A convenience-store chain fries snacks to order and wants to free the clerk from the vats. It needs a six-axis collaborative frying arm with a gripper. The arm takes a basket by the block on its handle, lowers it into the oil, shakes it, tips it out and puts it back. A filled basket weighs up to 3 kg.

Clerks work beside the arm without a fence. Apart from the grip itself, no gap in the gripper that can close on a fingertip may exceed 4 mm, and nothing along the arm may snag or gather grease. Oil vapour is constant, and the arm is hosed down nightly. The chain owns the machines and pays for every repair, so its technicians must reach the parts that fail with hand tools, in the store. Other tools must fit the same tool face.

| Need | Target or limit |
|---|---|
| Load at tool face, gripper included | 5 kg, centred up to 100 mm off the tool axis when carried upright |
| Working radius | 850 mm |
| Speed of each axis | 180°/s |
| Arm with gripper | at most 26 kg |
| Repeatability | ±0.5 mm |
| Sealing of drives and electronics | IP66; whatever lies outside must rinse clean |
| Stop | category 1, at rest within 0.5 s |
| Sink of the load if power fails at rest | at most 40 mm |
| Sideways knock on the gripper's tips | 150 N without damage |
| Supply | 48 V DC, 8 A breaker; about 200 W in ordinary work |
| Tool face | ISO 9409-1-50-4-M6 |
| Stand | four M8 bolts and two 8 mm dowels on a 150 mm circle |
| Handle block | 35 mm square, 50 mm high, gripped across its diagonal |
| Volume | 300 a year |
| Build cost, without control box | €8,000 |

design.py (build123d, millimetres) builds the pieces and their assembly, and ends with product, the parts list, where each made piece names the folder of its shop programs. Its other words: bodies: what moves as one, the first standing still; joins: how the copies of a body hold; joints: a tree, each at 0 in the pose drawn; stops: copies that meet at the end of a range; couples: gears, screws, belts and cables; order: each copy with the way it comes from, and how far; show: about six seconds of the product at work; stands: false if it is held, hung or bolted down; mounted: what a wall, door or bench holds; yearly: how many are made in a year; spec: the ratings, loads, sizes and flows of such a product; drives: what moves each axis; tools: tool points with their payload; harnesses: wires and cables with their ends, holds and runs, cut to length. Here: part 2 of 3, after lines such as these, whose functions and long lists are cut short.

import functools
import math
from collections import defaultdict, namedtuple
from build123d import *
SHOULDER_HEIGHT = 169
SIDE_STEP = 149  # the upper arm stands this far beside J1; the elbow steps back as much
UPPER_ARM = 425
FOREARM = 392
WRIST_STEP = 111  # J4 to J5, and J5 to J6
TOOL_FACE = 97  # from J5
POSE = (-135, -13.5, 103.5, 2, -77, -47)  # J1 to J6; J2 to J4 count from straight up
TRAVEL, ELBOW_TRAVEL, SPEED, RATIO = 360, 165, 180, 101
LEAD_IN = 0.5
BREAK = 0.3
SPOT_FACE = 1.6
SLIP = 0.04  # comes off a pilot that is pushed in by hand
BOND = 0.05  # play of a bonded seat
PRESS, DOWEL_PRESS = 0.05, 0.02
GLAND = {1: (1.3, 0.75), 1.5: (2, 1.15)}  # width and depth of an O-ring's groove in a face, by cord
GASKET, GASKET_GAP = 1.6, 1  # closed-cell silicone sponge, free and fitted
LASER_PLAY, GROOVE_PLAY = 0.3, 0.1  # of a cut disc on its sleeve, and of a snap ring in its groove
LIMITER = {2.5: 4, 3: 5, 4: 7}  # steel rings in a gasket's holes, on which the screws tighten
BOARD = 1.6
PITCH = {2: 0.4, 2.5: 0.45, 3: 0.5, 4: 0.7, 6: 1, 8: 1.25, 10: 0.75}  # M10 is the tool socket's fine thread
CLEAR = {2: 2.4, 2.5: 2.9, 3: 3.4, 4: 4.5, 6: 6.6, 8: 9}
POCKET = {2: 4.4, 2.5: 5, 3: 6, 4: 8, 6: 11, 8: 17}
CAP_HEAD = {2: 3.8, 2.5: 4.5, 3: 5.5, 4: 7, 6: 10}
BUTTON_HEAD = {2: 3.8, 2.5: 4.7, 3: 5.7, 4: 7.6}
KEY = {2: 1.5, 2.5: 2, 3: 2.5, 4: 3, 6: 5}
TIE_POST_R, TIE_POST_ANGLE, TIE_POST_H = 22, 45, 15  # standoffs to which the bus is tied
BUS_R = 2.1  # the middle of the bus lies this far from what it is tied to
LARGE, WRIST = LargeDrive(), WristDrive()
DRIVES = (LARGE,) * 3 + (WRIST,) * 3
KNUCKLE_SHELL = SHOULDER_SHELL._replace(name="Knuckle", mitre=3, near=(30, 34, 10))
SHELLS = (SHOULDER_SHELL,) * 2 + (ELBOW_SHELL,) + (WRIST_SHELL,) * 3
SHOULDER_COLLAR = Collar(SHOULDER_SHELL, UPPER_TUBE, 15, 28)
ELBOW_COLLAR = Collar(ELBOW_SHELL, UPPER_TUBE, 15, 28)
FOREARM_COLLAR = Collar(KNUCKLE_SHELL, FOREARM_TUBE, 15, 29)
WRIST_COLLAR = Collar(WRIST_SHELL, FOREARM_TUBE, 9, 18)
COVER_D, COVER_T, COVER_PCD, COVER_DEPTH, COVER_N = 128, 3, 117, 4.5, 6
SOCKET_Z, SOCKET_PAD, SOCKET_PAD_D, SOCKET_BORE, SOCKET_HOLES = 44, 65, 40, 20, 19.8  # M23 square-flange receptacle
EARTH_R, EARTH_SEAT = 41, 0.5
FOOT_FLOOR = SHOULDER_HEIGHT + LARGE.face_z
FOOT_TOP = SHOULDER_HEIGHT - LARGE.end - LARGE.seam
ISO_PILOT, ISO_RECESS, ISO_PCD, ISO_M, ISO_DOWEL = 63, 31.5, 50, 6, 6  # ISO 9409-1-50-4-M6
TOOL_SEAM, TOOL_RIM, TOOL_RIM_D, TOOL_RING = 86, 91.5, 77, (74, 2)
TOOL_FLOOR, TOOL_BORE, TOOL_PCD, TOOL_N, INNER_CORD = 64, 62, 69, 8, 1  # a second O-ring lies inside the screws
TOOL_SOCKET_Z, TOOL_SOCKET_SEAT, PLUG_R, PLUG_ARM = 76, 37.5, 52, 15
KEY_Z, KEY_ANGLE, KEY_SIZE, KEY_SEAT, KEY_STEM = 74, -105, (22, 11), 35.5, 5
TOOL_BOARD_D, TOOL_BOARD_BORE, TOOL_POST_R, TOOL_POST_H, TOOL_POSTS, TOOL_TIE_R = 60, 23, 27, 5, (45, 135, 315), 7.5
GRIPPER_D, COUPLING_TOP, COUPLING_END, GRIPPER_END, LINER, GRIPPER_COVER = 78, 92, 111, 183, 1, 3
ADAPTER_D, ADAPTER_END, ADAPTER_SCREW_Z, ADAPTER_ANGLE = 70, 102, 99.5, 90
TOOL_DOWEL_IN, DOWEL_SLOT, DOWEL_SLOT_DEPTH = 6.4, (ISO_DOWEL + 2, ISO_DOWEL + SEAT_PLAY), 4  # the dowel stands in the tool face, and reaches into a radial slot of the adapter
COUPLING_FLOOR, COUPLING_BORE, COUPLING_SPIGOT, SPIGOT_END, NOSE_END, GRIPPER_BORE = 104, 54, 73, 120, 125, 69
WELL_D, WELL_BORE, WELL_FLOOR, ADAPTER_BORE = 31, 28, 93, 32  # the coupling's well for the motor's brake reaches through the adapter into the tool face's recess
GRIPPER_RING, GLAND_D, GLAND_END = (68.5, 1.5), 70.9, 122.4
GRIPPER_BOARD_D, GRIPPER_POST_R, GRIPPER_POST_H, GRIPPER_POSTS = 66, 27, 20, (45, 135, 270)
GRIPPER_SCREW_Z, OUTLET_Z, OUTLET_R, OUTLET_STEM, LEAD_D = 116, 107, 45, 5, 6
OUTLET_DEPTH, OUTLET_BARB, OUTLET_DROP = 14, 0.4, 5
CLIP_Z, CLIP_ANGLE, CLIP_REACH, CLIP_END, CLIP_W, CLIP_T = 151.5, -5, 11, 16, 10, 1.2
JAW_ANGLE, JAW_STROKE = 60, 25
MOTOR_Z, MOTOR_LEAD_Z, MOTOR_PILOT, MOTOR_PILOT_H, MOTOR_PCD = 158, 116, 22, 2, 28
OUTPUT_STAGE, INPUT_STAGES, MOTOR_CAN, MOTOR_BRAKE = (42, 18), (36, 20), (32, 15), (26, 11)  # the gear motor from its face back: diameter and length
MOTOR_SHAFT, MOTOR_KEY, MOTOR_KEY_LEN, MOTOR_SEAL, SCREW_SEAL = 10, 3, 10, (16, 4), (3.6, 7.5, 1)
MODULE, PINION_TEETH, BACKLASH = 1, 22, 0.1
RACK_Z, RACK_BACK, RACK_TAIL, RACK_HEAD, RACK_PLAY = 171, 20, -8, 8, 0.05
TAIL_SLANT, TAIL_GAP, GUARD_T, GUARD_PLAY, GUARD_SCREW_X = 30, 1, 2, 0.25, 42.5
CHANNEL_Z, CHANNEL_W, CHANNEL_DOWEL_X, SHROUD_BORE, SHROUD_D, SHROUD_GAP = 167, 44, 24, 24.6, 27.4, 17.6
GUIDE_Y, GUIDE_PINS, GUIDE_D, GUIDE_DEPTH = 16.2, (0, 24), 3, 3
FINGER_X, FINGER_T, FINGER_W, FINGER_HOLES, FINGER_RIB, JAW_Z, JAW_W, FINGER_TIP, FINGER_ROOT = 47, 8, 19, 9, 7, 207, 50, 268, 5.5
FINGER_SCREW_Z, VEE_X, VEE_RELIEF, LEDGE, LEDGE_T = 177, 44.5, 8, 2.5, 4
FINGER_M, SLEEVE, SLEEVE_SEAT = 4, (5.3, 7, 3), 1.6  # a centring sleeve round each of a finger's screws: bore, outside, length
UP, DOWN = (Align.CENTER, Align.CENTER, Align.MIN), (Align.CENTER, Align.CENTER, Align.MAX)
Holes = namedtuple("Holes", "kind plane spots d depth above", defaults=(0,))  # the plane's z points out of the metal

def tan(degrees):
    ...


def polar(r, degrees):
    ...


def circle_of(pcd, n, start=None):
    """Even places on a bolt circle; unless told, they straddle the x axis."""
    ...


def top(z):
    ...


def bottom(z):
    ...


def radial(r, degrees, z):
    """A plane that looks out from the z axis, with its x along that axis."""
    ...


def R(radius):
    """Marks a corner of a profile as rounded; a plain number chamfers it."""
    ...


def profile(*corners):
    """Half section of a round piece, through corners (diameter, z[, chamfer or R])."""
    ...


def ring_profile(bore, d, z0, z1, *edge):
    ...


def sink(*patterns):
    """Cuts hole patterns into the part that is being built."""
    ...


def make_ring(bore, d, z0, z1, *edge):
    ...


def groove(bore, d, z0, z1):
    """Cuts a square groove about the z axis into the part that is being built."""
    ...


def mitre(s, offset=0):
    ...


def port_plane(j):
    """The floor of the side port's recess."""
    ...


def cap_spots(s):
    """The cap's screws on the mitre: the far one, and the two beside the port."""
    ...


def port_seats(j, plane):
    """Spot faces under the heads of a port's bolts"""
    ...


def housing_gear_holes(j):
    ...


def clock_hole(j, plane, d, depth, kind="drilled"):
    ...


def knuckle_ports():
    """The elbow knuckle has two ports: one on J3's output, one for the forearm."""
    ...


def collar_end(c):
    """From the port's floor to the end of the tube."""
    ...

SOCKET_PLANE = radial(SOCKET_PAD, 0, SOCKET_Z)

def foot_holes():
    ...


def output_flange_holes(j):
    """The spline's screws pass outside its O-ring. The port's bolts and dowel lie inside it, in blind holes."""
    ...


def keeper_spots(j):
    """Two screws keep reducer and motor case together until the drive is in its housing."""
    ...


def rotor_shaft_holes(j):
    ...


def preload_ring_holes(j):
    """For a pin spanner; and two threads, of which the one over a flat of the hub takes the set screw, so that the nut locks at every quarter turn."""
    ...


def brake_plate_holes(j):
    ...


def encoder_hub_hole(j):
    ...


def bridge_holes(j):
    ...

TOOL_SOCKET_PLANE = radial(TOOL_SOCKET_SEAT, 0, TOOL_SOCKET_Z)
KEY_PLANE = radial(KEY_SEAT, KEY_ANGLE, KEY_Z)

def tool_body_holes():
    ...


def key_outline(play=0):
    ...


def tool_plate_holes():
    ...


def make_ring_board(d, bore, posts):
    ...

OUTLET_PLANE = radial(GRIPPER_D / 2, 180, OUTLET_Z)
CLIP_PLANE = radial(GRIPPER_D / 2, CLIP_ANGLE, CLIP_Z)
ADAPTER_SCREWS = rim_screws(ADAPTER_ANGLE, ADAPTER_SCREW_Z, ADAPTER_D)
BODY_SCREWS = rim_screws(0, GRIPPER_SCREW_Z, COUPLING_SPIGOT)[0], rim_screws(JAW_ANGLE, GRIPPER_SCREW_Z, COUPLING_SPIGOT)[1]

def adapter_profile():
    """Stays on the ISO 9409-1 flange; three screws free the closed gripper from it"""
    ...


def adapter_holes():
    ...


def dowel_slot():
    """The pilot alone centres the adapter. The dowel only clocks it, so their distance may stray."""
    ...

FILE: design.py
def make_gripper_adapter():
    slot = dowel_slot()
    with BuildPart() as adapter:
        revolve(adapter_profile(), Axis.Z)
        extrude(slot, DOWEL_SLOT_DEPTH, mode=Mode.SUBTRACT)
        sink(adapter_holes(), *ADAPTER_SCREWS[1])
    return adapter.part


def coupling_profile():
    """The gripper's lid. An O-ring on its nose seals in the body, beyond the screws."""
    return profile((0, COUPLING_TOP), (GRIPPER_D, COUPLING_TOP, 1.5), (GRIPPER_D, COUPLING_END, BREAK), (COUPLING_SPIGOT - SLIP, COUPLING_END),
                   (COUPLING_SPIGOT - SLIP, SPIGOT_END, LEAD_IN), (GRIPPER_RING[0], SPIGOT_END), (GRIPPER_RING[0], NOSE_END, LEAD_IN),
                   (COUPLING_BORE, NOSE_END, LEAD_IN), (COUPLING_BORE, COUPLING_FLOOR), (WELL_BORE, COUPLING_FLOOR, BREAK), (WELL_BORE, WELL_FLOOR), (0, WELL_FLOOR))


def coupling_holes():
    return *ADAPTER_SCREWS[0], *BODY_SCREWS[1], Holes("drilled", OUTLET_PLANE, [(0, 0)], OUTLET_STEM, OUTLET_DEPTH)


def make_gripper_coupling():
    with BuildPart() as coupling:
        revolve(coupling_profile(), Axis.Z)
        groove(WELL_D, ADAPTER_D, COUPLING_TOP, ADAPTER_END)
        chamfer(coupling.edges().group_by(Axis.Z)[0].sort_by(SortBy.RADIUS)[:2], LEAD_IN)
        sink(*coupling_holes())
    return coupling.part


MOTOR_SEAL_Z, SEAL_SHOULDER = CHANNEL_Z - 0.2 - MOTOR_SEAL[1], MOTOR_SEAL[0] - 1.5


def gripper_body_profile():
    step, lip, pilot_end = SPIGOT_END + 0.2, SEAL_SHOULDER, MOTOR_Z + MOTOR_PILOT_H + 0.3
    return profile((COUPLING_SPIGOT, COUPLING_END, LEAD_IN), (GRIPPER_D, COUPLING_END, BREAK), (GRIPPER_D, GRIPPER_END, 1.5), (MOTOR_SEAL[0] + 1, GRIPPER_END), (MOTOR_SEAL[0] + 1, CHANNEL_Z + 0.5),
                   (MOTOR_SEAL[0], CHANNEL_Z - 0.7), (MOTOR_SEAL[0], MOTOR_SEAL_Z), (lip, MOTOR_SEAL_Z), (lip, pilot_end), (MOTOR_PILOT, pilot_end), (MOTOR_PILOT, MOTOR_Z, BREAK),
                   (GRIPPER_BORE, MOTOR_Z, 3), (GRIPPER_BORE, GLAND_END), (GLAND_D, GLAND_END), (GLAND_D, step, LEAD_IN), (COUPLING_SPIGOT, step))


def gripper_cover_holes():
    return Holes("countersunk", top(GRIPPER_COVER), [polar(31, a) for a in (60, 120, 240, 300)], 3, GRIPPER_COVER)


def gripper_body_holes():
    spots = circle_of(MOTOR_PCD, 4)
    return {
        "motor screws": Holes("drilled", top(CHANNEL_Z), spots, CLEAR[3], CHANNEL_Z - MOTOR_Z),
        "their heads": Holes("spot faced", top(CHANNEL_Z), spots, SCREW_SEAL[1] + 0.5, 4.4),
        "guide's dowels": Holes("reamed", top(CHANNEL_Z), circle_of(2 * CHANNEL_DOWEL_X, 2, 0), GUIDE_D - DOWEL_PRESS, 7.2),
        "cover screws": Holes("tapped", top(GRIPPER_END), gripper_cover_holes().spots, 3, 7),
        "standoffs": Holes("tapped", bottom(MOTOR_Z), [polar(GRIPPER_POST_R, a) for a in GRIPPER_POSTS], 3, 6.8),
        "clip": Holes("tapped", CLIP_PLANE, [(CLIP_REACH, 0)], 4, 6),
    }


def make_gripper_body():
    with BuildPart() as body:
        revolve(gripper_body_profile(), Axis.Z)
        with Locations((0, 0, CHANNEL_Z)):
            Box(GRIPPER_D + 2, CHANNEL_W, GRIPPER_END - CHANNEL_Z, align=UP, mode=Mode.SUBTRACT)
        sink(*gripper_body_holes().values(), *BODY_SCREWS[0])
    return body.part


def make_gripper_board():
    return make_ring_board(GRIPPER_BOARD_D, INPUT_STAGES[0] + 2, gripper_body_holes()["standoffs"])


def guide_grooves():
    """The racks' pins run in these, and stop at their ends."""
    with BuildSketch(top(RACK_Z)) as grooves:
        for side in (1, -1):
            with Locations((side * (sum(GUIDE_PINS) - JAW_STROKE) / 2, side * GUIDE_Y)):
                SlotCenterToCenter(GUIDE_PINS[1] - GUIDE_PINS[0] + JAW_STROKE, GUIDE_D + 2 * RACK_PLAY)
    return grooves.sketch


def flatted_disc(d, width):
    with BuildSketch(top(CHANNEL_Z)) as flat:
        Circle(d / 2)
        Rectangle(2 * d, width, mode=Mode.INTERSECT)
    return flat.sketch


def guide_outlines():
    """Of the guide, and of the shroud that closes the pinion's room between the racks."""
    return flatted_disc(GRIPPER_D - 3, CHANNEL_W - 2 * RACK_PLAY), flatted_disc(SHROUD_D, 2 * (PITCH_R - MODULE) - 0.6)


def guide_lanes():
    """The racks' room. A slanted wall behind each rack's tail keeps fingertips out."""
    tips, end, out = PITCH_R - MODULE, RACK_TAIL - JAW_STROKE - TAIL_GAP, GRIPPER_D / 2 + 6
    half = [(out, RACK_BACK), (end + tan(TAIL_SLANT) * (RACK_BACK - tips), RACK_BACK), (end, tips), (-out, tips)]
    with BuildSketch(top(RACK_Z)) as lanes:
        Polygon(*half, *[(-x, -y) for x, y in half], align=None)
        fillet([v for v in lanes.vertices() if abs(abs(v.X) + end) > 0.01], 3.2)
    return lanes.sketch


def rack_guide_holes():
    floor = RACK_Z - CHANNEL_Z
    return Holes("drilled", top(RACK_Z), [(0, 0)], MOTOR_SHAFT + 1, floor), Holes("drilled", top(RACK_Z), gripper_body_holes()["guide's dowels"].spots, GUIDE_D + 0.1, floor)


def make_rack_guide():
    """Food-grade acetal, in which the racks run without grease. Slots at both ends let it be rinsed"""
    (outline, shroud), lanes, grooves, high = guide_outlines(), guide_lanes(), guide_grooves(), GRIPPER_END - CHANNEL_Z
    with BuildPart() as guide:
        extrude(outline, high)
        extrude(lanes, high, mode=Mode.SUBTRACT)
        extrude(shroud, high - 2 * GUARD_PLAY)
        with Locations((0, 0, RACK_Z)):
            Cylinder(SHROUD_BORE / 2, high, align=UP, mode=Mode.SUBTRACT)
            Box(SHROUD_GAP, SHROUD_D, high, align=UP, mode=Mode.SUBTRACT)
        extrude(grooves, CHANNEL_Z - RACK_Z, mode=Mode.SUBTRACT)
        sink(*rack_guide_holes())
    return guide.part


NOTCH_X, NOTCH_W = FINGER_X - JAW_STROKE - 0.5, FINGER_W + 1.5
GUARD_CHANNEL = GUARD_T + GUARD_PLAY - RACK_PLAY - LINER  # under the cover, from notch to notch


def gripper_cover_outline():
    with BuildSketch() as flat:
        Circle(GRIPPER_D / 2 - 1.5)
        with PolarLocations(NOTCH_X + 15, 2):
            RectangleRounded(30, NOTCH_W, 1, mode=Mode.SUBTRACT)
    return flat.sketch


def make_gripper_cover():
    flat = gripper_cover_outline()
    with BuildPart() as cover:
        extrude(flat, GRIPPER_COVER)
        Box(GRIPPER_D, NOTCH_W, GUARD_CHANNEL, align=UP, mode=Mode.SUBTRACT)
        sink(gripper_cover_holes())
    return cover.part


def cover_liner_outline():
    """One on each side of the guards, over a rack."""
    with BuildSketch() as flat:
        Circle(GRIPPER_D / 2 - 1.5)
        with Locations((0, NOTCH_W / 2)):
            Rectangle(GRIPPER_D, GRIPPER_D, align=(Align.CENTER, Align.MIN), mode=Mode.INTERSECT)
        with Locations(*gripper_cover_holes().spots[:2]):
            Circle(CLEAR[3] / 2, mode=Mode.SUBTRACT)
    return flat.sketch


def make_cover_liner():
    flat = cover_liner_outline()
    with BuildPart() as liner:
        extrude(flat, LINER)
    return liner.part


def jaw_guard_outline():
    """Rides on a rack's head, against the finger's shank, and shuts the cover's notch to a slot under 4 mm"""
    with BuildSketch() as flat:
        with Locations((FINGER_X - RACK_PLAY, 0)):
            RectangleRounded(FINGER_X - RACK_PLAY - JAW_STROKE - GUARD_PLAY, FINGER_W, 1, align=(Align.MAX, Align.CENTER))
    return flat.sketch


def jaw_guard_hole():
    return Holes("countersunk", top(GUARD_T), [(GUARD_SCREW_X, 0)], 3, GUARD_T)


def make_jaw_guard():
    flat = jaw_guard_outline()
    with BuildPart() as guard:
        extrude(flat, GUARD_T)
        sink(jaw_guard_hole())
    return guard.part


PITCH_R = MODULE * PINION_TEETH / 2
RACK_GAPS = [(k + 0.5) * math.pi * MODULE for k in range(-2, 10)]


def pinion_profile():
    return ring_profile(MOTOR_SHAFT, 2 * (PITCH_R + MODULE), RACK_Z + 0.5, GRIPPER_END - 0.5)


def make_pinion():
    base, involute = PITCH_R * math.cos(math.radians(20)), lambda a: math.degrees(math.tan(a) - a)
    half = lambda r: 90 / PINION_TEETH - math.degrees(BACKLASH / 2 / PITCH_R) + involute(math.radians(20)) - involute(math.acos(min(base / r, 1)))
    radii = (base, PITCH_R, PITCH_R + MODULE / 2, PITCH_R + 1.2 * MODULE)
    with BuildSketch() as gap:
        with BuildLine():
            flanks = [[polar(r, side * (180 / PINION_TEETH - half(r))) for r in (PITCH_R - 1.25 * MODULE, *radii)] for side in (1, -1)]
            Polyline(flanks[0][1], flanks[0][0], flanks[1][0], flanks[1][1])
            Line(flanks[0][-1], flanks[1][-1])
            for flank in flanks:
                Spline(*flank[1:])
        make_face()
    with BuildPart() as pinion:
        revolve(pinion_profile(), Axis.Z)
        with BuildSketch(top(RACK_Z)):
            with PolarLocations(0, PINION_TEETH, 180 / PINION_TEETH):
                add(gap.sketch)
            with Locations((MOTOR_SHAFT / 2, 0)):
                Rectangle(MOTOR_KEY, MOTOR_KEY)  # DIN 6885 keyway
        extrude(amount=GRIPPER_END - RACK_Z, mode=Mode.SUBTRACT)
    return pinion.part


def rack_outline():
    tips, back, neck = PITCH_R - MODULE, RACK_BACK - RACK_PLAY, FINGER_X - RACK_HEAD
    heel = RACK_TAIL + tan(TAIL_SLANT) * (back - tips)
    with BuildSketch(top(RACK_Z + RACK_PLAY)) as flat:
        Polygon((RACK_TAIL, tips), (neck, tips), (neck, -FINGER_W / 2), (FINGER_X, -FINGER_W / 2), (FINGER_X, back), (heel, back), align=None)
        fillet([flat.vertices().sort_by_distance((*corner, 0))[0] for corner in ((neck, tips), (heel, back))], 3.5)
    return flat.sketch


FINGER_SCREWS = [(0, -FINGER_HOLES / 2), (0, FINGER_HOLES / 2)]
RACK_T = GRIPPER_END - RACK_Z - 2 * RACK_PLAY


def rack_holes():
    """For the guide pins, the guard's screw, the finger's screws and their centring sleeves."""
    face, head = top(GRIPPER_END - RACK_PLAY), radial(FINGER_X, 0, FINGER_SCREW_Z)
    return (Holes("reamed through", face, [(x, GUIDE_Y) for x in GUIDE_PINS], GUIDE_D - DOWEL_PRESS, RACK_T), Holes("tapped", face, jaw_guard_hole().spots, 3, 7),
            Holes("tapped through", head, FINGER_SCREWS, FINGER_M, RACK_HEAD + 0.5), Holes("milled", head, FINGER_SCREWS, SLEEVE[1], SLEEVE_SEAT))


def make_rack():
    flat, half = rack_outline(), lambda depth: math.pi * MODULE / 4 + BACKLASH / 2 - depth * MODULE * tan(20)
    with BuildPart() as rack:
        extrude(flat, RACK_T)
        with BuildSketch(top(RACK_Z)):
            with Locations(*[(x, PITCH_R) for x in RACK_GAPS]):
                Polygon((-half(-1), -MODULE), (half(-1), -MODULE), (half(1.25), 1.25 * MODULE), (-half(1.25), 1.25 * MODULE), align=None)
        extrude(amount=GRIPPER_END - RACK_Z, mode=Mode.SUBTRACT)
        sink(*rack_holes())
    return rack.part


def finger_section():
    """A vee that centres the diamond block on a basket's handle, with a groove that clears the block's edge. The shank runs down its back as a rib."""
    tip, apex, wing = JAW_STROKE + 0.5, VEE_X - LEDGE * math.sqrt(2), FINGER_X + FINGER_T - FINGER_RIB
    half = [(FINGER_X + FINGER_T, FINGER_W / 2), (wing, FINGER_W / 2), (wing - (JAW_W - FINGER_W) / 2, JAW_W / 2), (tip, JAW_W / 2),
            (tip, apex - tip), (apex - VEE_RELIEF / 2, VEE_RELIEF / 2), (FINGER_X, VEE_RELIEF / 2)]
    return half + [(x, -y) for x, y in half[::-1]]


def finger_holes():
    """Two screws in the middle of the rack's head, and the seats of the sleeves that take the sideways moment."""
    return (Holes("drilled", radial(FINGER_X + FINGER_T, 0, FINGER_SCREW_Z), FINGER_SCREWS, CLEAR[FINGER_M], FINGER_T),
            Holes("milled", radial(-FINGER_X, 180, FINGER_SCREW_Z), FINGER_SCREWS, SLEEVE[1], SLEEVE_SEAT))


FINGER_TOP = RACK_Z + 0.5


def make_finger():
    with BuildPart() as finger:
        with BuildSketch(top(FINGER_TOP)):
            Polygon(*finger_section(), align=None)
        extrude(amount=FINGER_TIP - FINGER_TOP)
        with Locations((0, 0, JAW_Z)):
            Box(2 * FINGER_X, 2 * JAW_W, JAW_W, align=DOWN, mode=Mode.SUBTRACT)
        with Locations(Pos(VEE_X, 0, FINGER_TIP - LEDGE_T) * Rot(0, 0, 135)):  # the flanks are cut back above a ledge, which carries the block
            Box(JAW_W, JAW_W, FINGER_TIP - JAW_Z, align=(Align.MIN, Align.MIN, Align.MAX), mode=Mode.SUBTRACT)
        with BuildSketch(Plane.YZ):  # the wings are cut away beside the shank
            with Locations(*[(side * (FINGER_W + JAW_W) / 2, JAW_Z - JAW_W / 2) for side in (1, -1)]):
                RectangleRounded(JAW_W, JAW_W, FINGER_ROOT)
        extrude(amount=FINGER_X + FINGER_T, mode=Mode.SUBTRACT)
        sink(*finger_holes())
    return finger.part


# ---------------------------------------------------------------- bought parts
def make_screw(kind, m, length):
    tip = (0, -length), (m, -length, 0.1 * m)
    if kind == "Cap":
        head, high = ((m, 0), (CAP_HEAD[m], 0), (CAP_HEAD[m], m, 0.08 * m)), m
    elif kind == "Button":
        head, high = ((m, 0), (BUTTON_HEAD[m], 0), (BUTTON_HEAD[m], 0.08 * m), (1.5 * m, 0.45 * m, R(0.5 * m)), (0.8 * m, 0.55 * m)), 0.55 * m
    else:
        head, high = ((m, -0.62 * m), (2.24 * m, 0)), 0
    with BuildPart() as screw:
        revolve(profile(*tip, *head, (0, high)), Axis.Z)
        with BuildSketch(top(high)):
            RegularPolygon(KEY[m] / 2 if kind == "Cap" else 0.32 * m, 6, major_radius=False)
        extrude(amount=-0.45 * m, mode=Mode.SUBTRACT)
    return screw.part


def make_set_screw(m, length):
    with BuildPart() as screw:
        revolve(profile((0, -length), (m, -length, 0.12 * m), (m, 0), (0, 0)), Axis.Z)
        with BuildSketch():
            RegularPolygon(0.26 * m, 6, major_radius=False)
        extrude(amount=-0.4 * length, mode=Mode.SUBTRACT)
    return screw.part


WASHER = {4: (4.3, 9, 0.8)}  # ISO 7089: bore, outside, thickness


def make_washer(bore, d, t):
    return make_ring(bore, d, 0, t)


def make_limiter(m):
    return make_ring(m + 0.2, LIMITER[m], 0, GASKET_GAP)


def make_dowel(d, length):
    with BuildPart() as dowel:
        revolve(profile((0, 0), (d, 0, 0.1 * d), (d, length, 0.1 * d), (0, length)), Axis.Z)
    return dowel.part


STANDOFF = {2: (4, 4), 3: (5.5, 6)}  # across flats, stud


def standoff_depth(m, h):
    return min(2 * m, h - 1.5)


def make_standoff(m, h):
    (flats, stud), pitch = STANDOFF[m], PITCH[m]
    with BuildPart() as post:
        Cylinder(0.59 * flats, h, align=UP)
        chamfer(post.edges().filter_by(GeomType.CIRCLE), 0.08 * flats)
        with BuildSketch():
            RegularPolygon(flats / 2, 6, major_radius=False, rotation=30)
        extrude(amount=h, mode=Mode.INTERSECT)
        sink(Holes("drilled", top(h), [(0, 0)], m, standoff_depth(m, h)))
        Cylinder(m / 2 - 0.65 * pitch, 1.5 * pitch, align=DOWN)  # undercut
        with Locations((0, 0, -1.5 * pitch)):
            Cylinder(m / 2, stud - 1.5 * pitch, align=DOWN)
        chamfer(post.edges().group_by(Axis.Z)[0], 0.6 * pitch)
    return post.part


def gear_flange_holes(j):
    return (Holes("drilled", top(j.web_z), circle_of(j.gear_pcd, j.gear_n), j.gear_m + 0.5, j.ring_h), clock_hole(j, top(j.web_z), j.clock_d + 0.1, j.clock_len / 2),
            Holes("drilled", top(j.web_z), keeper_spots(j), CLEAR[j.case_m], j.ring_h))


def keeper_pockets(j):
    return Holes("spot faced", bottom(j.ring_z), keeper_spots(j), POCKET[j.case_m], j.case_m + 0.7)


def make_flexspline(j):
    outer, inner, low = j.mesh_d - 0.6, j.mesh_d - 2.2, j.web_z - 3
    with BuildPart() as hat:
        revolve(profile((inner, j.wave_z), (outer, j.wave_z), (outer, low), (j.gear_d, low), (j.gear_d, j.web_z), (j.hat_d, j.web_z, LEAD_IN), (j.hat_d, low + 0.7), (inner, low + 0.7)), Axis.Z)
        sink(*gear_flange_holes(j))
    return hat.part


def roller_way(j, d):
    """The vee in which the output bearing's crossed rollers run."""
    middle, half = (j.ring_z + j.web_z - 3) / 2, j.gear / 7
    return (d, middle - half), (d - 2 * half, middle), (d, middle + half)


def make_output_bearing(j):
    bore = j.spline_d + 0.2
    with BuildPart() as ring:
        revolve(profile((bore, j.ring_z), (j.gear_d, j.ring_z, BREAK), (j.gear_d, j.web_z - 3), (bore, j.web_z - 3), *roller_way(j, bore)[::-1]), Axis.Z)
        sink(*gear_flange_holes(j), keeper_pockets(j))
    return ring.part


def spline_holes(j):
    return Holes("drilled", bottom(j.spline_z), circle_of(j.spline_pcd, j.gear_n), j.gear_m, 2.2 * j.gear_m)


def make_circular_spline(j):
    width, depth = GLAND[j.cord]
    with BuildPart() as ring:
        revolve(profile((j.mesh_d, j.spline_z), (j.spline_d, j.spline_z, LEAD_IN), *roller_way(j, j.spline_d), (j.spline_d, j.web_z - 4), (j.mesh_d, j.web_z - 4)), Axis.Z)
        groove(j.mesh_d, j.mesh_d + 2 * width, j.spline_z, j.spline_z + depth)  # the unit's own O-ring seat
        sink(spline_holes(j))
    return ring.part


def make_wave_generator(j):
    d, high, seat, pocket = j.mesh_d - 2.6, j.wave_z + j.wave_h, j.shaft_z - j.wave_m, j.journal + 3
    with BuildPart() as cam:
        revolve(profile((j.shaft_bore, seat), (pocket, seat), (pocket, j.wave_z), (d, j.wave_z, LEAD_IN), (d, high, LEAD_IN), (j.journal + SLIP, high, LEAD_IN), (j.journal + SLIP, j.shaft_z), (j.shaft_bore, j.shaft_z)), Axis.Z)
        sink(Holes("drilled", bottom(seat), rotor_shaft_holes(j).spots, CLEAR[j.wave_m], j.wave_m))
    return cam.part


def make_stator(j):
    with BuildPart() as stack:
        revolve(ring_profile(j.stator_bore, j.stator_d, j.stack_z, j.stack_z + j.stack, BREAK), Axis.Z)
        with Locations((0, 0, j.stack_z)), PolarLocations(j.stator_bore / 2, 18):
            Box(2.4, 1.2, j.stack, align=UP, mode=Mode.SUBTRACT)  # slot mouths
    return stack.part


def make_windings(j):
    high = j.stack_z + j.stack
    with BuildPart() as coils:
        for z in (j.stack_z - j.coil, high):
            revolve(ring_profile(j.stator_bore + 2.6, j.stator_d - 4, z, z + j.coil, 1), Axis.Z)
        with Locations(Rot(0, 0, j.lead_angle) * Pos(j.case_d / 2 - 1, 0, high + 0.5)):
            Box((j.case_d - j.stator_d) / 2 + 3, j.slot - 1, j.coil - 0.5, align=(Align.MAX, Align.CENTER, Align.MIN))  # the leads leave this potted block
    return coils.part


def make_rotor(j):
    d = j.stator_bore - 1.2
    with BuildPart() as rotor:
        revolve(ring_profile(j.rotor_bore, d, j.stack_z - 2, j.brake_z, LEAD_IN), Axis.Z)
        with Locations((0, 0, j.brake_z)), PolarLocations(d / 2, 20):
            Box(4, 0.5, j.stack + 4, align=DOWN, mode=Mode.SUBTRACT)  # between the magnets
    return rotor.part


def make_inner_ring(bore, d, w):
    return make_ring(bore, bore + 0.32 * (d - bore), 0, w, BREAK)


def make_outer_ring(bore, d, w):
    shield, land = bore + 0.32 * (d - bore) + 0.1, d - 0.35 * (d - bore)
    with BuildPart() as ring:
        revolve(profile((shield, 0.3), (land, 0.3), (land, 0), (d, 0, BREAK), (d, w, BREAK), (land, w), (land, w - 0.3), (shield, w - 0.3)), Axis.Z)
    return ring.part


def make_shaft_seal(bore, d, w):
    back = d - 0.4 * w
    with BuildPart() as seal:
        revolve(profile((back, 0), (d, 0), (d, w, LEAD_IN), (bore + 0.4 * w, w), (bore, 0.3 * w), (bore + 0.4 * w, 0.1 * w), (bore + 0.7 * w, 0.1 * w), (bore + 0.7 * w, 0.7 * w), (back, 0.7 * w)), Axis.Z)
    return seal.part


def make_clutch_spring(j):
    n, rise = 12 * j.waves, (j.clutch_spring_h + 0.2 - j.wave_t) / 2
    rims = [Spline(*[(*polar(r, k * 360 / n), rise * (1 - math.cos(k * j.waves * math.tau / n))) for k in range(n)], periodic=True)
            for r in (j.sleeve_d / 2 + 0.25, j.sleeve_d / 2 + 0.25 + j.wave_w)]
    with BuildPart() as spring:
        add(Solid.extrude(Face.make_surface_from_curves(*rims), (0, 0, j.wave_t)))
    return spring.part


def make_clutch_lining(j):
    return make_ring(j.sleeve_d + LASER_PLAY, j.lining_d, 0, j.lining_t)


def make_snap_ring(j, bore):
    with BuildPart() as ring:
        revolve(ring_profile(bore, bore + 2 * j.snap_w, 0, j.snap_t), Axis.Z, 340)
    return ring.part


def make_shaft_snap_ring(j):
    return make_snap_ring(j, j.shaft_groove)


def make_bore_snap_ring(j):
    return make_snap_ring(j, j.bore_groove - 2 * j.snap_w)


def make_wave_washer(j):
    return make_ring(j.rear_d - 3, j.rear_d - 0.6, 0, j.spring_t)


def motor_encoder_hole(j):
    return Holes("tapped through", radial(j.journal / 2 + 2, 0, -j.magnet_skirt / 2 - 0.2), [(0, 0)], j.lock_m, 2.5)


def make_motor_encoder_ring(j):
    """Two magnetic tracks on the face of a steel hub. It is slid up against a gauge laid on the board's standoffs, and its set screw is then tightened."""
    bore, skirt = j.tube_d + 2, j.journal + 4
    with BuildPart() as cup:
        revolve(profile((j.journal, 0), (j.journal, -j.magnet_skirt, BREAK), (skirt, -j.magnet_skirt), (skirt, 0)), Axis.Z)
        revolve(ring_profile(bore, j.magnet_d, 0, j.magnet_h), Axis.Z)
        sink(motor_encoder_hole(j))
    return cup.part


def make_output_encoder_ring(j):
    return make_ring(j.tube_d + BOND, j.magnet_d, 0, j.magnet_h)


def make_o_ring(bore, cord):
    with BuildPart() as ring:
        Torus((bore + cord) / 2, cord / 2)
    return ring.part


def make_brake_solenoid(j):
    """Tubular solenoid on the brake plate's top. Its own spring drives the pin out when the power is off."""
    nose, way, core = -j.plate_t - j.plate_spigot, j.pin_d + 0.06, 2 * j.pin_d + 0.2
    with BuildPart() as body:
        revolve(profile((way, nose), (j.nose_m, nose, LEAD_IN), (j.nose_m, 0), (j.solenoid_d, 0), (j.solenoid_d, j.solenoid_h, LEAD_IN), (0, j.solenoid_h), (0, j.solenoid_h - 2), (core, j.solenoid_h - 2), (core, 2), (way, 2)), Axis.Z)
    return body.part


def make_brake_pin(j):
    tip = j.star_z - j.clutch_t - 0.5 + j.stroke - j.plate_z  # dropped, it reaches 0.5 through the toothed ring
    with BuildPart() as pin:
        revolve(profile((0, tip), (j.pin_d, tip, BREAK), (j.pin_d, 2 + j.stroke), (2 * j.pin_d, 2 + j.stroke), (2 * j.pin_d, j.solenoid_h - 2), (0, j.solenoid_h - 2)), Axis.Z)
    return pin.part


def make_base_socket():
    with BuildPart() as socket:
        with BuildSketch():
            RectangleRounded(26, 26, 3)
        extrude(amount=3)
        revolve(profile((0, -14), (SOCKET_BORE - 0.5, -14, LEAD_IN), (SOCKET_BORE - 0.5, 1), (21, 1), (21, 10), (22, 10), (22, 22, LEAD_IN), (19, 22), (19, 10), (0, 10)), Axis.Z)
        with Locations((0, 0, 10)):
            with PolarLocations(5.5, 4, -90, 240):  # power and earth
                Cylinder(1, 9, align=UP)
            with PolarLocations(6, 4, 135, 120):  # CAN and the stop lines
                Cylinder(0.5, 9, align=UP)
        sink(Holes("drilled", top(3), foot_holes()["socket screws"].spots, 3.2, 3))
    return socket.part


def make_tool_socket():
    with BuildPart() as socket:
        revolve(profile((0, -9), (10, -9, LEAD_IN), (10, 0), (13, 0), (13, 3, LEAD_IN), (8, 3), (8, -4), (0, -4)), Axis.Z)
    return socket.part


def make_tool_plug():
    bend = PLUG_R - TOOL_SOCKET_SEAT
    with BuildPart() as plug:
        revolve(profile((0, -3.5), (8, -3.5, LEAD_IN), (8, 3), (11, 3), (11, 8), (10, 8), (10, bend + 5.5, R(2)), (0, bend + 5.5)), Axis.Z)
        with Locations(Plane((0, 0, bend), (0, 1, 0), (1, 0, 0))):
            Cone(4.4, 3.8, PLUG_ARM, align=UP)
    return plug.part


def make_teach_key():
    oval = key_outline()
    with BuildPart() as key:
        extrude(oval, 6)
        Cylinder(WRIST.d / 2 + 0.5, TOOL_FACE, align=UP, mode=Mode.INTERSECT)
        with Locations(KEY_PLANE):
            Cylinder(KEY_STEM / 2 - BOND, 5, align=DOWN)
    return key.part


def make_lead_outlet():
    """The moulded end of the gripper's lead, which leaves it sideways. Its barb catches behind the coupling's wall, and its soft stem seals the hole."""
    catch, stem = (COUPLING_BORE - GRIPPER_D) / 2 - 0.2, OUTLET_STEM + 0.2
    with BuildPart() as outlet:
        with Locations((-OUTLET_DROP, 0, 0)):
            Box(17, 14, 2 * (OUTLET_R - GRIPPER_D / 2), align=UP)
        fillet(outlet.edges().group_by(Axis.Z)[-1] + outlet.edges().filter_by(Axis.Z), 2)
        revolve(profile((0, 0), (stem, 0), (stem, catch), (OUTLET_STEM + 2 * OUTLET_BARB, catch), (OUTLET_STEM - 0.4, -OUTLET_DEPTH), (0, -OUTLET_DEPTH)), Axis.Z)
    return outlet.part


def make_lead_clip():
    r = LEAD_D / 2 + CLIP_T
    with BuildPart() as clip:
        with BuildSketch(Plane.XZ):
            Rectangle(CLIP_END, 2 * CLIP_T, align=(Align.MIN, Align.MIN))  # both legs, screwed shut
            with Locations((0, r)):
                Circle(r)
                Circle(LEAD_D / 2, mode=Mode.SUBTRACT)
        extrude(amount=CLIP_W / 2, both=True)
        fillet(clip.edges().filter_by(Axis.Z).group_by(Axis.X)[-1], 0.4 * CLIP_W)
        sink(Holes("drilled", top(2 * CLIP_T), [(CLIP_REACH, 0)], 4.4, 2 * CLIP_T))
    return clip.part


def gear_motor_holes():
    return Holes("drilled", top(MOTOR_Z), circle_of(MOTOR_PCD, 4), 3, 8)


def make_gear_motor():
    z, nose = MOTOR_Z, MOTOR_Z + MOTOR_PILOT_H
    with BuildPart() as motor:
        revolve(profile((0, z), (MOTOR_PILOT - SLIP, z), (MOTOR_PILOT - SLIP, nose, LEAD_IN), (0, nose)), Axis.Z)
        for d, length in (OUTPUT_STAGE, INPUT_STAGES, MOTOR_CAN, MOTOR_BRAKE):
            revolve(profile((0, z - length), (d, z - length, LEAD_IN), (d, z), (0, z)), Axis.Z)
            z -= length
        sink(Holes("drilled", top(nose), [(0, 0)], MOTOR_SHAFT + 0.1, MOTOR_PILOT_H + 8), gear_motor_holes())
    return motor.part


KEYWAY = radial(MOTOR_SHAFT / 2 - 0.6 * MOTOR_KEY, 0, RACK_Z + 0.7 + MOTOR_KEY_LEN / 2)  # its floor, to DIN 6885


def make_motor_key():
    with BuildPart() as key:
        with BuildSketch():
            SlotOverall(MOTOR_KEY_LEN, MOTOR_KEY)
        extrude(amount=MOTOR_KEY)
        chamfer(key.faces().sort_by(Axis.Z)[0].edges() + key.faces().sort_by(Axis.Z)[-1].edges(), 0.2)
    return key.part


def make_gear_motor_shaft():
    with BuildPart() as shaft:
        revolve(profile((0, MOTOR_Z - 7.9), (MOTOR_SHAFT - SLIP, MOTOR_Z - 7.9), (MOTOR_SHAFT - SLIP, GRIPPER_END - 0.5, BREAK), (0, GRIPPER_END - 0.5)), Axis.Z)
        with BuildSketch(KEYWAY):
            SlotOverall(MOTOR_KEY_LEN, MOTOR_KEY)
        extrude(amount=MOTOR_KEY, mode=Mode.SUBTRACT)
    return shaft.part


# ---------------------------------------------------------------- the frames of the six joints
def frame(origin, port, cap):
    return Plane(origin, port, cap).location

def joint_frames():
    side = Vector(*polar(1, POSE[0]), 0)
    upper, fore, wrist = (Vector(0, 0, 1).rotate(Axis((0, 0, 0), side), sum(POSE[1:k])) for k in (2, 3, 4))
    tool = side.rotate(Axis((0, 0, 0), wrist), POSE[4])
    j1 = frame((0, 0, SHOULDER_HEIGHT), side, (0, 0, 1))
    j2 = frame(j1.position + side * SIDE_STEP, upper, side)
    j3 = frame(j2.position + upper * UPPER_ARM, -upper, side)
    knuckle = frame(j3.position - side * SIDE_STEP, fore, -side)
    j4 = frame(knuckle.position + fore * FOREARM, -fore, -side)
    j5 = frame(j4.position + side * WRIST_STEP, -side, -wrist)
    j6 = frame(j5.position + wrist * WRIST_STEP, -wrist, -tool)
    return (j1, j2, j3, j4, j5, j6), knuckle, frame(j6.position, wrist, tool) * Rot(0, 0, POSE[5])


FRAMES, KNUCKLE, TOOL = joint_frames()
FOOT = Rot(0, 0, 180)
JAWS = TOOL * Rot(0, 0, JAW_ANGLE)
PORTS = [f * port_plane(j).location for f, j in zip(FRAMES, DRIVES)]
KNUCKLE_PORTS = [KNUCKLE * plane.location for plane in knuckle_ports()]
FLIP = Rot(180, 0, 0)

# ---------------------------------------------------------------- where each copy goes, on which body, and in which order
LINKS = ("foot", "shoulder", "upper arm", "forearm", "wrist 1", "wrist 2", "tool")
AXES = ("base", "shoulder", "elbow", "wrist 1", "wrist 2", "wrist 3")
HOUSED_ON = ("shoulder", "upper arm", "upper arm", "forearm", "wrist 1", "wrist 2")  # J1 and J2 ride on their own outputs
OUTPUT_ON = ("foot", "shoulder", "forearm", "wrist 1", "wrist 2", "tool")
OUTPUTS = [port * Pos(0, 0, -j.face_z) for port, j in zip((FOOT * Pos(0, 0, FOOT_FLOOR), PORTS[0], KNUCKLE_PORTS[0], PORTS[4], PORTS[5]), DRIVES)] + [TOOL * FLIP]

places, bodies = defaultdict(list), defaultdict(list, {link: [] for link in LINKS})
order, joins, joints, couples, stops, drives, harnesses = [], [], [], [], [], [], []
boards, ties, housed = {}, {}, {}  # by joint: its board, its two ties, and the last bolt of its housing
Tie = namedtuple("Tie", "on place")  # the bus runs along the z of place


def at(place, x=0, y=0, z=0):
    return list((place * Pos(x, y, z)).position)


def way(place, x=0, y=0, z=1):
    return list((place * Pos(x, y, z)).position - place.position)


def copy(piece, place, body):
    places[piece].append(place)
    bodies[body].append(f"{piece}-{len(places[piece])}")
    return bodies[body][-1]


def put(names, place=None, travel=0):
    """A step of the order; the copies come down the z axis of place, or up it if travel is negative."""
    step = {"put": [names] if isinstance(names, str) else list(names)}
    return step | {"from": way(place, z=math.copysign(1, travel)), "travel": abs(travel)} if travel else step


def group(name, *steps):
    order.append({"group": name, "steps": list(steps)})
    return "@" + name


def spots_of(place, holes, lift=0):
    return [place * holes.plane.location * Pos(x, y, lift) for x, y in holes.spots]


def fasten(piece, place, holes, lift, body, travel=40):
    """The step that puts one fastener on each hole of a pattern, lift above its mouth."""
    spots = spots_of(place, holes, lift)
    return put([copy(piece, spot, body) for spot in spots], spots[0], travel)


def port_dowel(j, port, spigot, body):
    dowel = copy(f"Dowel {j.dowel}x{j.dowel_len}", port * Pos(j.port_pcd / 2, 0, 1 - j.plate), body)
    joins.append([dowel, spigot, "press"])
    return put(dowel, port, -20)


def port_bolts(j, port, body):
    return fasten(f"Cap screw M{j.port_m}x{j.port_screw}", port, port_seats(j, Plane.XY), -SPOT_FACE, body, j.d + 20)


def tie_post(place, m, h, body, spread=0):
    """The step that fits a standoff, and the ties that hold the power and the signal wires against it, spread degrees to either side of its -x flat."""
    post = copy(f"Standoff M{m}x{h}", place, body)
    return put(post, place, 20), tuple(Tie(post, place * Rot(0, 0, a) * Pos(-STANDOFF[m][0] / 2 - BUS_R, 0, h - 3)) for a in (-spread, spread))


def port_tie_post(port, body):
    return tie_post(port * Rot(0, 0, TIE_POST_ANGLE) * Pos(TIE_POST_R, 0, -LARGE.plate - 1) * FLIP, 3, TIE_POST_H, body)


def build_drive(k):
    """One joint's drive, built and wired on the bench."""
    j, f, out, axis, fixed, output = DRIVES[k], FRAMES[k], OUTPUTS[k], AXES[k], HOUSED_ON[k], OUTPUT_ON[k]
    turning, slipping, sliding = f"{axis} rotor", f"{axis} slip", f"{axis} brake"

    def part(name, body, z=0, place=f):
        return copy(f"{j.name} {name}", place * Pos(0, 0, z), body)

    hub, preload, star = part("brake hub", turning), part("preload ring", turning), part("toothed ring", slipping, j.star_z - j.clutch_t)
    clutch_spring, shim = part("clutch spring", turning, j.clutch_spring_z), part("clutch shim", turning, j.shim_z)
    linings = [part("clutch lining", turning, z) for z in (j.shim_z + j.shim_t, j.star_z)]
    # The spring pinches the toothed ring between two dry linings. The ring nut is set with a torque gauge to 2.5 N m on a large drive and 0.27 on a wrist:
    # 252 and 27 N m at the joint, at a friction of 0.35. From 0.30 to 0.45 that stays over the rated and under the momentary torque.
    lock = f"Set screw M{j.lock_m}x{j.lock_len}"
    clutch = [put(piece, f, 30) for piece in (hub, clutch_spring, shim, linings[0], star, linings[1], preload)]
    clutch.append(fasten(lock, f, preload_ring_holes(j)[1], j.lock_len - (j.clutch_d - j.sleeve_d) / 2 - j.hub_flat, turning, 15))

    shaft, rotor, wave = (part(name, turning) for name in ("rotor shaft", "rotor", "wave generator"))
    front = part("front bearing outer ring", fixed, j.front_z), part("front bearing inner ring", turning, j.front_z)
    bore_ring, shaft_ring = part("bore snap ring", fixed, j.front_z - j.snap_t), part("shaft snap ring", turning, j.front_z - j.snap_t)
    rear = part("rear bearing outer ring", fixed, j.rear_z), part("rear bearing inner ring", turning, j.rear_z)
    steady = part("tube bearing outer ring", turning, j.tube_bearing_z), part("tube bearing inner ring", output, j.tube_bearing_z)
    tube_seal = part("tube seal", turning, j.tube_seal_z)
    armature = group(f"{axis} armature", put(shaft), put(rotor, f, 70), *clutch, put(rear, f, 30), put(tube_seal, f, 20), put(steady, f, 20))

    case, stator, windings, plate = (part(name, fixed) for name in ("motor case", "stator", "windings", "brake plate"))
    seal, spring = part("oil seal", fixed, j.hub_end_z), part("wave washer", fixed, j.rear_z + j.rear_w)
    over_pin = f * Pos(*polar(j.pin_r, j.solenoid_angle), j.plate_z)
    solenoid, pin = part("brake solenoid", fixed, place=over_pin), part("brake pin", sliding, place=over_pin)
    hat, bearing, spline = part("flexspline", fixed), part("output bearing", fixed), part("circular spline", output, place=out)
    case_seal, spline_seal = part("case O-ring", fixed, j.web_z + GLAND[j.cord][1] / 2), part("spline O-ring", output, j.spline_z + GLAND[j.cord][1] / 2)
    over_shaft = f * Pos(0, 0, j.shaft_top + j.magnet_trim) * Rot(0, 0, 60)
    fast_ring, slow_ring = part("motor encoder ring", turning, place=over_shaft), part("output encoder ring", output, j.magnet_z)
    tube, ring_hub, bush = part("cable tube", output), part("encoder hub", output), part("cable bush", output, j.bush_z)
    board, bridge = part("drive board", fixed, j.board_z), part("tie bridge", fixed, j.bridge_z)
    clock = copy(f"Dowel {j.clock_d}x{j.clock_len}", f * Pos(j.gear_pcd / 2, 0, j.web_z + (j.web_t - j.clock_len) / 2), fixed)
    port_post, port_tie = tie_post(f * Pos(j.post_r, 0, j.board_z + BOARD) * Rot(0, 0, 180), j.post_m, TIE_POST_H, fixed, j.tie_spread)
    boards[k], ties[k] = board, {"port": port_tie, "tube": Tie(bridge, f * Pos(0, 0, j.bridge_z + j.tab_h - 4.5))}

    if axis == AXES[-1]:  # the tool body is J6's output flange
        flange = copy("Tool body", TOOL, output)
        outer = group(f"{axis} output", put(flange), put(tube, f, 20), *fit_tool_body(flange))
        flange_bolts = fasten(f"Cap screw M{j.gear_m}x{j.spline_screw}", TOOL, tool_body_holes()["spline"], 0, output)
    else:
        flange = part("output flange", output, place=out)
        outer = group(f"{axis} output", put(flange), put(tube, f, 20), port_dowel(j, out * Pos(0, 0, j.face_z), flange, output))
        pockets = output_flange_holes(j)[1]
        flange_bolts = fasten(f"Cap screw M{j.gear_m}x{j.spline_screw}", out, pockets, -pockets.depth, output)
    encoder = group(f"{axis} encoder", put(ring_hub), put(slow_ring, f, -10), put(bush, f, 10))
    output_steps = [put(spline_seal, f, -15), put(outer, f, -125), flange_bolts, put(encoder, f, 14), fasten(f"Set screw M{j.set_m}x4", f, encoder_hub_hole(j), 0.5, output, 5),
                    put(bridge, f, 10), fasten(f"Cap screw M{j.post_m}x{j.post_m + 3}", f, bridge_holes(j), j.bridge_z, fixed)]

    rim, posts, _ = brake_plate_holes(j)
    drive = group(f"{axis} drive", put(case), put(clock, f, -20), put(front, f, -25), put(bore_ring, f, -15), put((stator, windings), f, 70), put(armature, f, 100),
                  put(shaft_ring, f, -25), put(seal, f, -20), put(spring, f, 30), put(plate, f, 30), fasten(f"Cap screw M{j.case_m}x{j.case_screw}", f, rim, 0, fixed),
                  put((solenoid, pin), f, 30), fasten(f"Standoff M{j.post_m}x{j.post_h}", f, posts, 0, fixed),
                  put(fast_ring, f, 30), fasten(lock, over_shaft, motor_encoder_hole(j), j.lock_len - 2, turning, 10), put(case_seal, f, -30), put(wave, f, -20),
                  fasten(f"Cap screw M{j.wave_m}x{j.wave_screw}", f, rotor_shaft_holes(j), j.wave_m, turning), put((hat, bearing, spline), f, -50),
                  fasten(f"Cap screw M{j.case_m}x{j.keeper_screw}", f, keeper_pockets(j), -keeper_pockets(j).depth, fixed), put(board, f, 30), port_post,
                  fasten(f"Standoff M{j.post_m}x{TIE_POST_H}", f, posts._replace(spots=posts.spots[1:]), j.post_h + BOARD, fixed), *(output_steps if axis != AXES[-1] else ()))

    joins.extend([[stator, case, "glue"], [rotor, shaft, "glue"], [hub, shaft, "press"], [seal, case, "press"], [front[0], case, "glue"], [front[1], shaft, "press"], [rear[1], shaft, "press"],
                  [clock, case, "press"], [tube_seal, shaft, "press"], [steady[0], shaft, "glue"], [bush, ring_hub, "press"],
                  [bore_ring, case, "snap"], [shaft_ring, shaft, "snap"], [tube, flange, "glue"], [slow_ring, ring_hub, "glue"]])  # tube and ring cure in jigs that hold them true

    sense = 1 if k < 3 else -1
    travel = ELBOW_TRAVEL if axis == "elbow" else TRAVEL
    joints.append({"name": axis, "type": "hinge", "on": LINKS[k], "moves": LINKS[k + 1], "at": at(f, z=j.ring_z), "axis": way(f, z=sense), "range": [-travel - POSE[k], travel - POSE[k]]})
    joints.append({"name": turning, "type": "hinge", "on": fixed, "moves": turning, "at": at(f, z=j.seat_z), "axis": way(f, z=sense if fixed == LINKS[k] else -sense)})
    joints.append({"name": slipping, "type": "hinge", "on": turning, "moves": slipping, "at": at(f, z=j.star_z - j.clutch_t / 2), "axis": way(f), "holds_by": [linings[0], star]})
    joints.append({"name": sliding, "type": "slide", "on": fixed, "moves": sliding, "at": at(over_pin), "axis": way(f, z=-1), "range": [0, j.stroke]})
    couples.append({"follows": turning, "drive": axis, "ratio": RATIO, "between": [wave, spline if fixed == LINKS[k] else hat], "unit": True})
    stops.extend({"joint": sliding, "at": end, "between": [pin, solenoid]} for end in (0, j.stroke))
    drives.append({"joint": axis, "by": [stator, rotor], "rated": j.rated, "peak": j.peak, "speed": SPEED, "brake": True})
    drives.append({"joint": sliding, "by": [solenoid, pin], "rated": j.pull[0], "peak": j.pull[1], "speed": 100})

    lead, plug_top = polar(j.case_pcd / 2 - 0.7, j.lead_angle), PLUG_TOP[j.name]
    harnesses.append({"name": f"{axis} motor leads", "after": board,
                      "ends": {"motor": {"on": windings, "by": "lead", "at": at(f, *lead, j.stack_z + j.stack + j.coil), "out": way(f), "row": way(f, 0, 1, 0), "pitch": j.slot / 4},
                               "board": {"board": board, "ref": "J3"}},
                      "runs": [["motor", CUT[f"{j.name} motor"], at(f, *lead, plug_top), at(f, (lead[0] + j.motor_plug[0]) / 2, 0, plug_top + 7), "board"]],
                      "wires": [[phase, f"motor.{n}", f"board.{n}", f"{PHASE_WIRE[j.name]} {colour}", j.amps] for n, (phase, colour) in enumerate(zip("UVW", ("red", "white", "black")), 1)]})
    harnesses.append({"name": f"{axis} brake leads", "after": board,
                      "ends": {"coil": {"on": solenoid, "by": "lead", "at": at(over_pin, z=j.solenoid_h), "out": way(f), "row": way(f, 0, 1, 0), "pitch": 2}, "board": {"board": board, "ref": "J4"}},
                      "runs": [["coil", CUT[f"{j.name} brake"], "board"]],
                      "wires": [["RUN_12V", "coil.1", "board.1", "AWG26 PTFE orange", 0.3], ["BRAKE", "coil.2", "board.2", "AWG26 PTFE grey", 0.3]]})

    order.extend([put(drive, f, -125), fasten(f"Cap screw M{j.gear_m}x{j.gear_screw}", f, housing_gear_holes(j), j.ring_h + j.web_t, fixed, 60)])
    if axis == AXES[-1]:
        order.extend(output_steps)


def seam(j, kind, port, face, body):
    # A V-ring's foot is pressed into its groove. A band is pressed onto its collar, and the port's bolts then clamp it.
    return copy(f"{j.name} seam {kind}", port * Pos(0, 0, face), body)


def fit_tool_body(body):
    key = copy("Teach key", TOOL, "tool")
    ring = seam(WRIST, "ring", TOOL * FLIP, -WRIST.end - WRIST.seam, "tool")
    joins.extend([[key, body, "glue"], [ring, body, "press"]])
    return put(ring, TOOL, -100), put(key, TOOL * KEY_PLANE.location, 20)


def build_link(name, body, *ends):
    """A tube with its two collars and their dowels. ends: piece, collar and port."""
    tube = copy(name, ends[0][2] * Pos(0, 0, collar_end(ends[0][1])), body)
    steps = [put(tube)]
    for piece, c, port in ends:
        j = c.shell.drive
        collar, band = copy(piece, port, body), seam(j, "band", port * FLIP, j.floor - c.shell.port - j.band, body)
        joins.extend([[collar, tube, "glue"], [band, collar, "press"]])  # structural epoxy, cured in a jig
        steps += [put(collar, port, -40), port_dowel(j, port, collar, body), put(band, port, -40)]
    return group(name.lower(), *steps)


def mount_housing(k, turning):
    """An empty housing is bolted on from inside, through its mitre, before its drive goes in; so it comes off only after its drive."""
    s, body = SHELLS[k], HOUSED_ON[k]
    piece = housing = copy(f"{s.name} housing", FRAMES[k], body)
    if turning:
        ring = seam(s.drive, "ring", PORTS[k], s.port - s.drive.floor, body)
        joins.append([ring, housing, "press"])
        piece = group(f"{AXES[k]} shell", put(housing), put(ring, PORTS[k], 15))
    order.extend([put(piece, PORTS[k], -40), port_bolts(s.drive, PORTS[k], body)])
    housed[k] = order[-1]["put"][-1]


def gasket_set(piece, plane, spots, m, body):
    """A gasket with a limiter pushed into each of its holes."""
    gasket = copy(piece, plane * Pos(0, 0, (GASKET_GAP - GASKET) / 2), body)
    return group(gasket.lower(), put(gasket), put([copy(f"Limiter M{m}", plane * Pos(*spot), body) for spot in spots], plane, 5))


def close_mitre(s, cover, place, body):
    plane = place * mitre(s).location
    order.append(put(gasket_set(f"{s.name} gasket", plane, sum(cap_spots(s), []), s.cap_m, body), plane, 80))
    order.append(put(copy(*cover, body), plane, 80))
    order.append(put([copy(f"Button screw M{s.cap_m}x{screw[2]}", plane * Pos(*spot, screw[2] - s.grip), body) for spots, screw in zip(cap_spots(s), (s.far, s.near)) for spot in spots], plane, 40))


# Free lengths of the wiring, mm.
CUT = {"Large motor": 65, "Large brake": 30, "Wrist motor": 60, "Wrist brake": 26, "Earth": 79, "Tool socket leads": 45, "Teach key leads": 36,
       "Gripper loop": 120, "Gripper return": 120, "Gripper lead's cores": 110, "Gear motor leads": 40}
BUS_CUT = {"Base": ((36, 157, 52), (45, 157, 55)),  # from tie to tie: power, then signal
           "Shoulder": ((36, 173, 31), (45, 173, 42)),
           "Upper arm": ((31, 399, 31), (42, 399, 42)),
           "Forearm": ((36, 228, 354, 21), (45, 228, 354, 28))}
WRIST_CUT = {"First wrist": ((36, 48), 138, (21, 28)),  # the power and signal branches, the bundle between the ties, and the far branches
             "Second wrist": ((36, 48), 138, (21, 28)),
             "Tool": ((36, 48), 112, (22, 29))}
BUS_AMPS, WRIST_AMPS, TOOL_AMPS = 8, 1.8, 0.6  # a wrist draws this much at its rated torque and speed
PHASE_WIRE = {"Large": "AWG18 PTFE", "Wrist": "AWG22 PTFE"}
PLUG_TOP = {"Large": LARGE.board_z + 18, "Wrist": WRIST.board_z + 11.5}

# upper arm, shoulder and foot
order.append(put(build_link("Upper tube", "upper arm", ("Shoulder collar", SHOULDER_COLLAR, PORTS[1]), ("Elbow collar", ELBOW_COLLAR, PORTS[2]))))
mount_housing(1, turning=False)
build_drive(1)
mount_housing(0, turning=True)
build_drive(0)

FOOT_PORT, BASE_SOCKET = FOOT * Pos(0, 0, FOOT_FLOOR), FOOT * SOCKET_PLANE.location
foot, foot_ring = copy("Foot", FOOT, "foot"), seam(LARGE, "ring", FOOT_PORT, FOOT_TOP - FOOT_FLOOR, "foot")
joins.append([foot_ring, foot, "press"])
foot_post, foot_tie = port_tie_post(FOOT_PORT, "foot")
earth_step = fasten("Cap screw M4x6", FOOT, foot_holes()["earth seat"], -EARTH_SEAT, "foot", 80)
order.append(put(group("foot", put(foot), put(foot_ring, FOOT, 15), put(copy("Base socket", BASE_SOCKET, "foot"), BASE_SOCKET, 40),
                       fasten("Cap screw M3x8", FOOT, foot_holes()["socket screws"], 3, "foot"), earth_step, foot_post), FOOT, -30))
order.append(port_bolts(LARGE, FOOT_PORT, "foot"))
foot_bolted = order[-1]["put"][-1]

# elbow and forearm
mount_housing(2, turning=False)
build_drive(2)
knuckle, knuckle_ring = copy("Knuckle", KNUCKLE, "forearm"), seam(LARGE, "ring", KNUCKLE_PORTS[0], KNUCKLE_SHELL.port - LARGE.floor, "forearm")
joins.append([knuckle_ring, knuckle, "press"])
knuckle_post, knuckle_tie = port_tie_post(KNUCKLE_PORTS[1], "forearm")
order.extend([put(group("knuckle", put(knuckle), knuckle_post, put(knuckle_ring, KNUCKLE_PORTS[0], 15)), KNUCKLE_PORTS[0], -40), port_bolts(LARGE, KNUCKLE_PORTS[0], "forearm")])
forearm = build_link("Forearm tube", "forearm", ("Forearm collar", FOREARM_COLLAR, KNUCKLE_PORTS[1]), ("Wrist collar", WRIST_COLLAR, PORTS[3]))
order.extend([put(forearm, KNUCKLE_PORTS[1], 40), port_bolts(LARGE, KNUCKLE_PORTS[1], "forearm")])

# wrist and tool flange
for wrist in (3, 4, 5):
    mount_housing(wrist, turning=wrist > 3)
    build_drive(wrist)

tool_post, tool_tie = tie_post(TOOL * Pos(TOOL_TIE_R, 0, TOOL_FLOOR), 2, TIE_POST_H, "tool")
tool_board, tool_posts = copy("Tool board", TOOL * Pos(0, 0, TOOL_FLOOR + TOOL_POST_H), "tool"), tool_body_holes()["posts"]
order.extend([tool_post, fasten(f"Standoff M2x{TOOL_POST_H}", TOOL, tool_posts, 0, "tool"), put(tool_board, TOOL, 40), fasten("Cap screw M2x4", TOOL, tool_posts, TOOL_POST_H + BOARD, "tool")])
arm_wired = order[-1]["put"][0]
TOOL_SOCKET = TOOL * TOOL_SOCKET_PLANE.location
tool_socket = copy("Tool socket", TOOL_SOCKET, "tool")
order.append(put(tool_socket, TOOL_SOCKET, 20))

# covers
order.extend([put(gasket_set("Foot gasket", FOOT * Pos(0, 0, COVER_DEPTH - GASKET_GAP), circle_of(COVER_PCD, COVER_N), 3, "foot"), FOOT, -10),
              put(copy("Foot cover", FOOT * Pos(0, 0, COVER_DEPTH - GASKET_GAP - COVER_T), "foot"), FOOT, -10),
              fasten("Countersunk screw M3x10", FOOT, foot_holes()["cover"], GASKET_GAP + COVER_T, "foot", 15)])
for shell, place, body in zip(SHELLS, FRAMES, HOUSED_ON):
    close_mitre(shell, (f"{shell.name} cap", place), place, body)
close_mitre(KNUCKLE_SHELL, ("Knuckle lid", KNUCKLE * mitre(KNUCKLE_SHELL, GASKET_GAP).location), KNUCKLE, "forearm")
tool_plate = group("tool face", put(copy("Tool plate", TOOL, "tool")), put(copy("Tool O-ring", TOOL * Pos(0, 0, TOOL_SEAM + 0.4 * TOOL_RING[1]), "tool"), TOOL, -15),
                   put(copy("Inner O-ring", TOOL * Pos(0, 0, TOOL_SEAM - 0.4 * INNER_CORD), "tool"), TOOL, -15))
order.extend([put(tool_plate, TOOL, 20), fasten("Cap screw M2.5x8", TOOL, tool_plate_holes()[3], -tool_plate_holes()[3].depth, "tool")])

# gripper
OUTLET, CLIP = TOOL * OUTLET_PLANE.location, JAWS * CLIP_PLANE.location
adapter, tool_dowel = copy("Gripper adapter", TOOL, "tool"), copy(f"Dowel {ISO_DOWEL}x10", TOOL * Pos(ISO_PCD / 2, 0, TOOL_FACE - TOOL_DOWEL_IN), "tool")  # m6 in H7; the blind slot shuts it in
order.extend([put(tool_dowel, TOOL, 20), put(adapter, TOOL, 20), fasten("Countersunk screw M6x12", TOOL, adapter_holes(), 0, "tool")])

body_holes, GRIPPER_BOARD = gripper_body_holes(), JAWS * bottom(MOTOR_Z - GRIPPER_POST_H).location
gripper_body, gear_motor, rack_guide = (copy(piece, JAWS, "tool") for piece in ("Gripper body", "Gear motor", "Rack guide"))
motor_shaft, pinion, motor_key = copy("Gear motor shaft", JAWS, "pinion"), copy("Pinion", JAWS, "pinion"), copy("Motor key", JAWS * KEYWAY.location, "pinion")
motor_seal, gripper_board = copy("Gripper shaft seal", JAWS * Pos(0, 0, MOTOR_SEAL_Z + MOTOR_SEAL[1]) * FLIP, "tool"), copy("Gripper board", GRIPPER_BOARD, "tool")
motor_pockets, guide_dowels = body_holes["their heads"], fasten(f"Dowel {GUIDE_D}x10", JAWS, body_holes["guide's dowels"], -6.5, "tool")
board_screws = fasten("Cap screw M3x6", JAWS, body_holes["standoffs"], GRIPPER_POST_H + BOARD, "tool")
gripper_steps = [put(gripper_body), guide_dowels, fasten(f"Standoff M3x{GRIPPER_POST_H}", JAWS, body_holes["standoffs"], 0, "tool", 60), put((gear_motor, motor_shaft), JAWS, -80),
                 fasten("Screw seal", JAWS, motor_pockets, -motor_pockets.depth, "tool"), fasten("Cap screw M3x12", JAWS, motor_pockets, SCREW_SEAL[2] - motor_pockets.depth, "tool"),
                 put(gripper_board, JAWS, -50), board_screws, put(motor_seal, JAWS, 30), put(rack_guide, JAWS, 30),
                 {"put": [motor_key], "path": [way(JAWS, 3, 0, 0), way(JAWS, z=20)]}, put(pinion, JAWS, 20)]
JAW_TURN = math.degrees(JAW_STROKE / PITCH_R)
joints.append({"name": "grip", "type": "hinge", "on": "tool", "moves": "pinion", "at": at(JAWS, z=MOTOR_Z), "axis": way(JAWS), "range": [0, JAW_TURN]})
# The board limits the motor to its rated 0.75 A and 5 N m: 227 N on each rack, of which the guide's friction leaves 130 N on the jaw.
# The jaws travel at 0.2 A, at most 120 N on one rack, and back off from what stops them; they get full current only within 2 mm of the basket's block.
# The brake keeps the grip; without power, a finger's two outside screws free it. The basket's weight stands on the fingers' ledges.
# Pinion and racks' teeth carry a film of H1 grease.
drives.append({"joint": "grip", "by": [gear_motor, motor_shaft], "rated": 5, "peak": 6.5, "speed": 125, "brake": True})
finger_steps = []
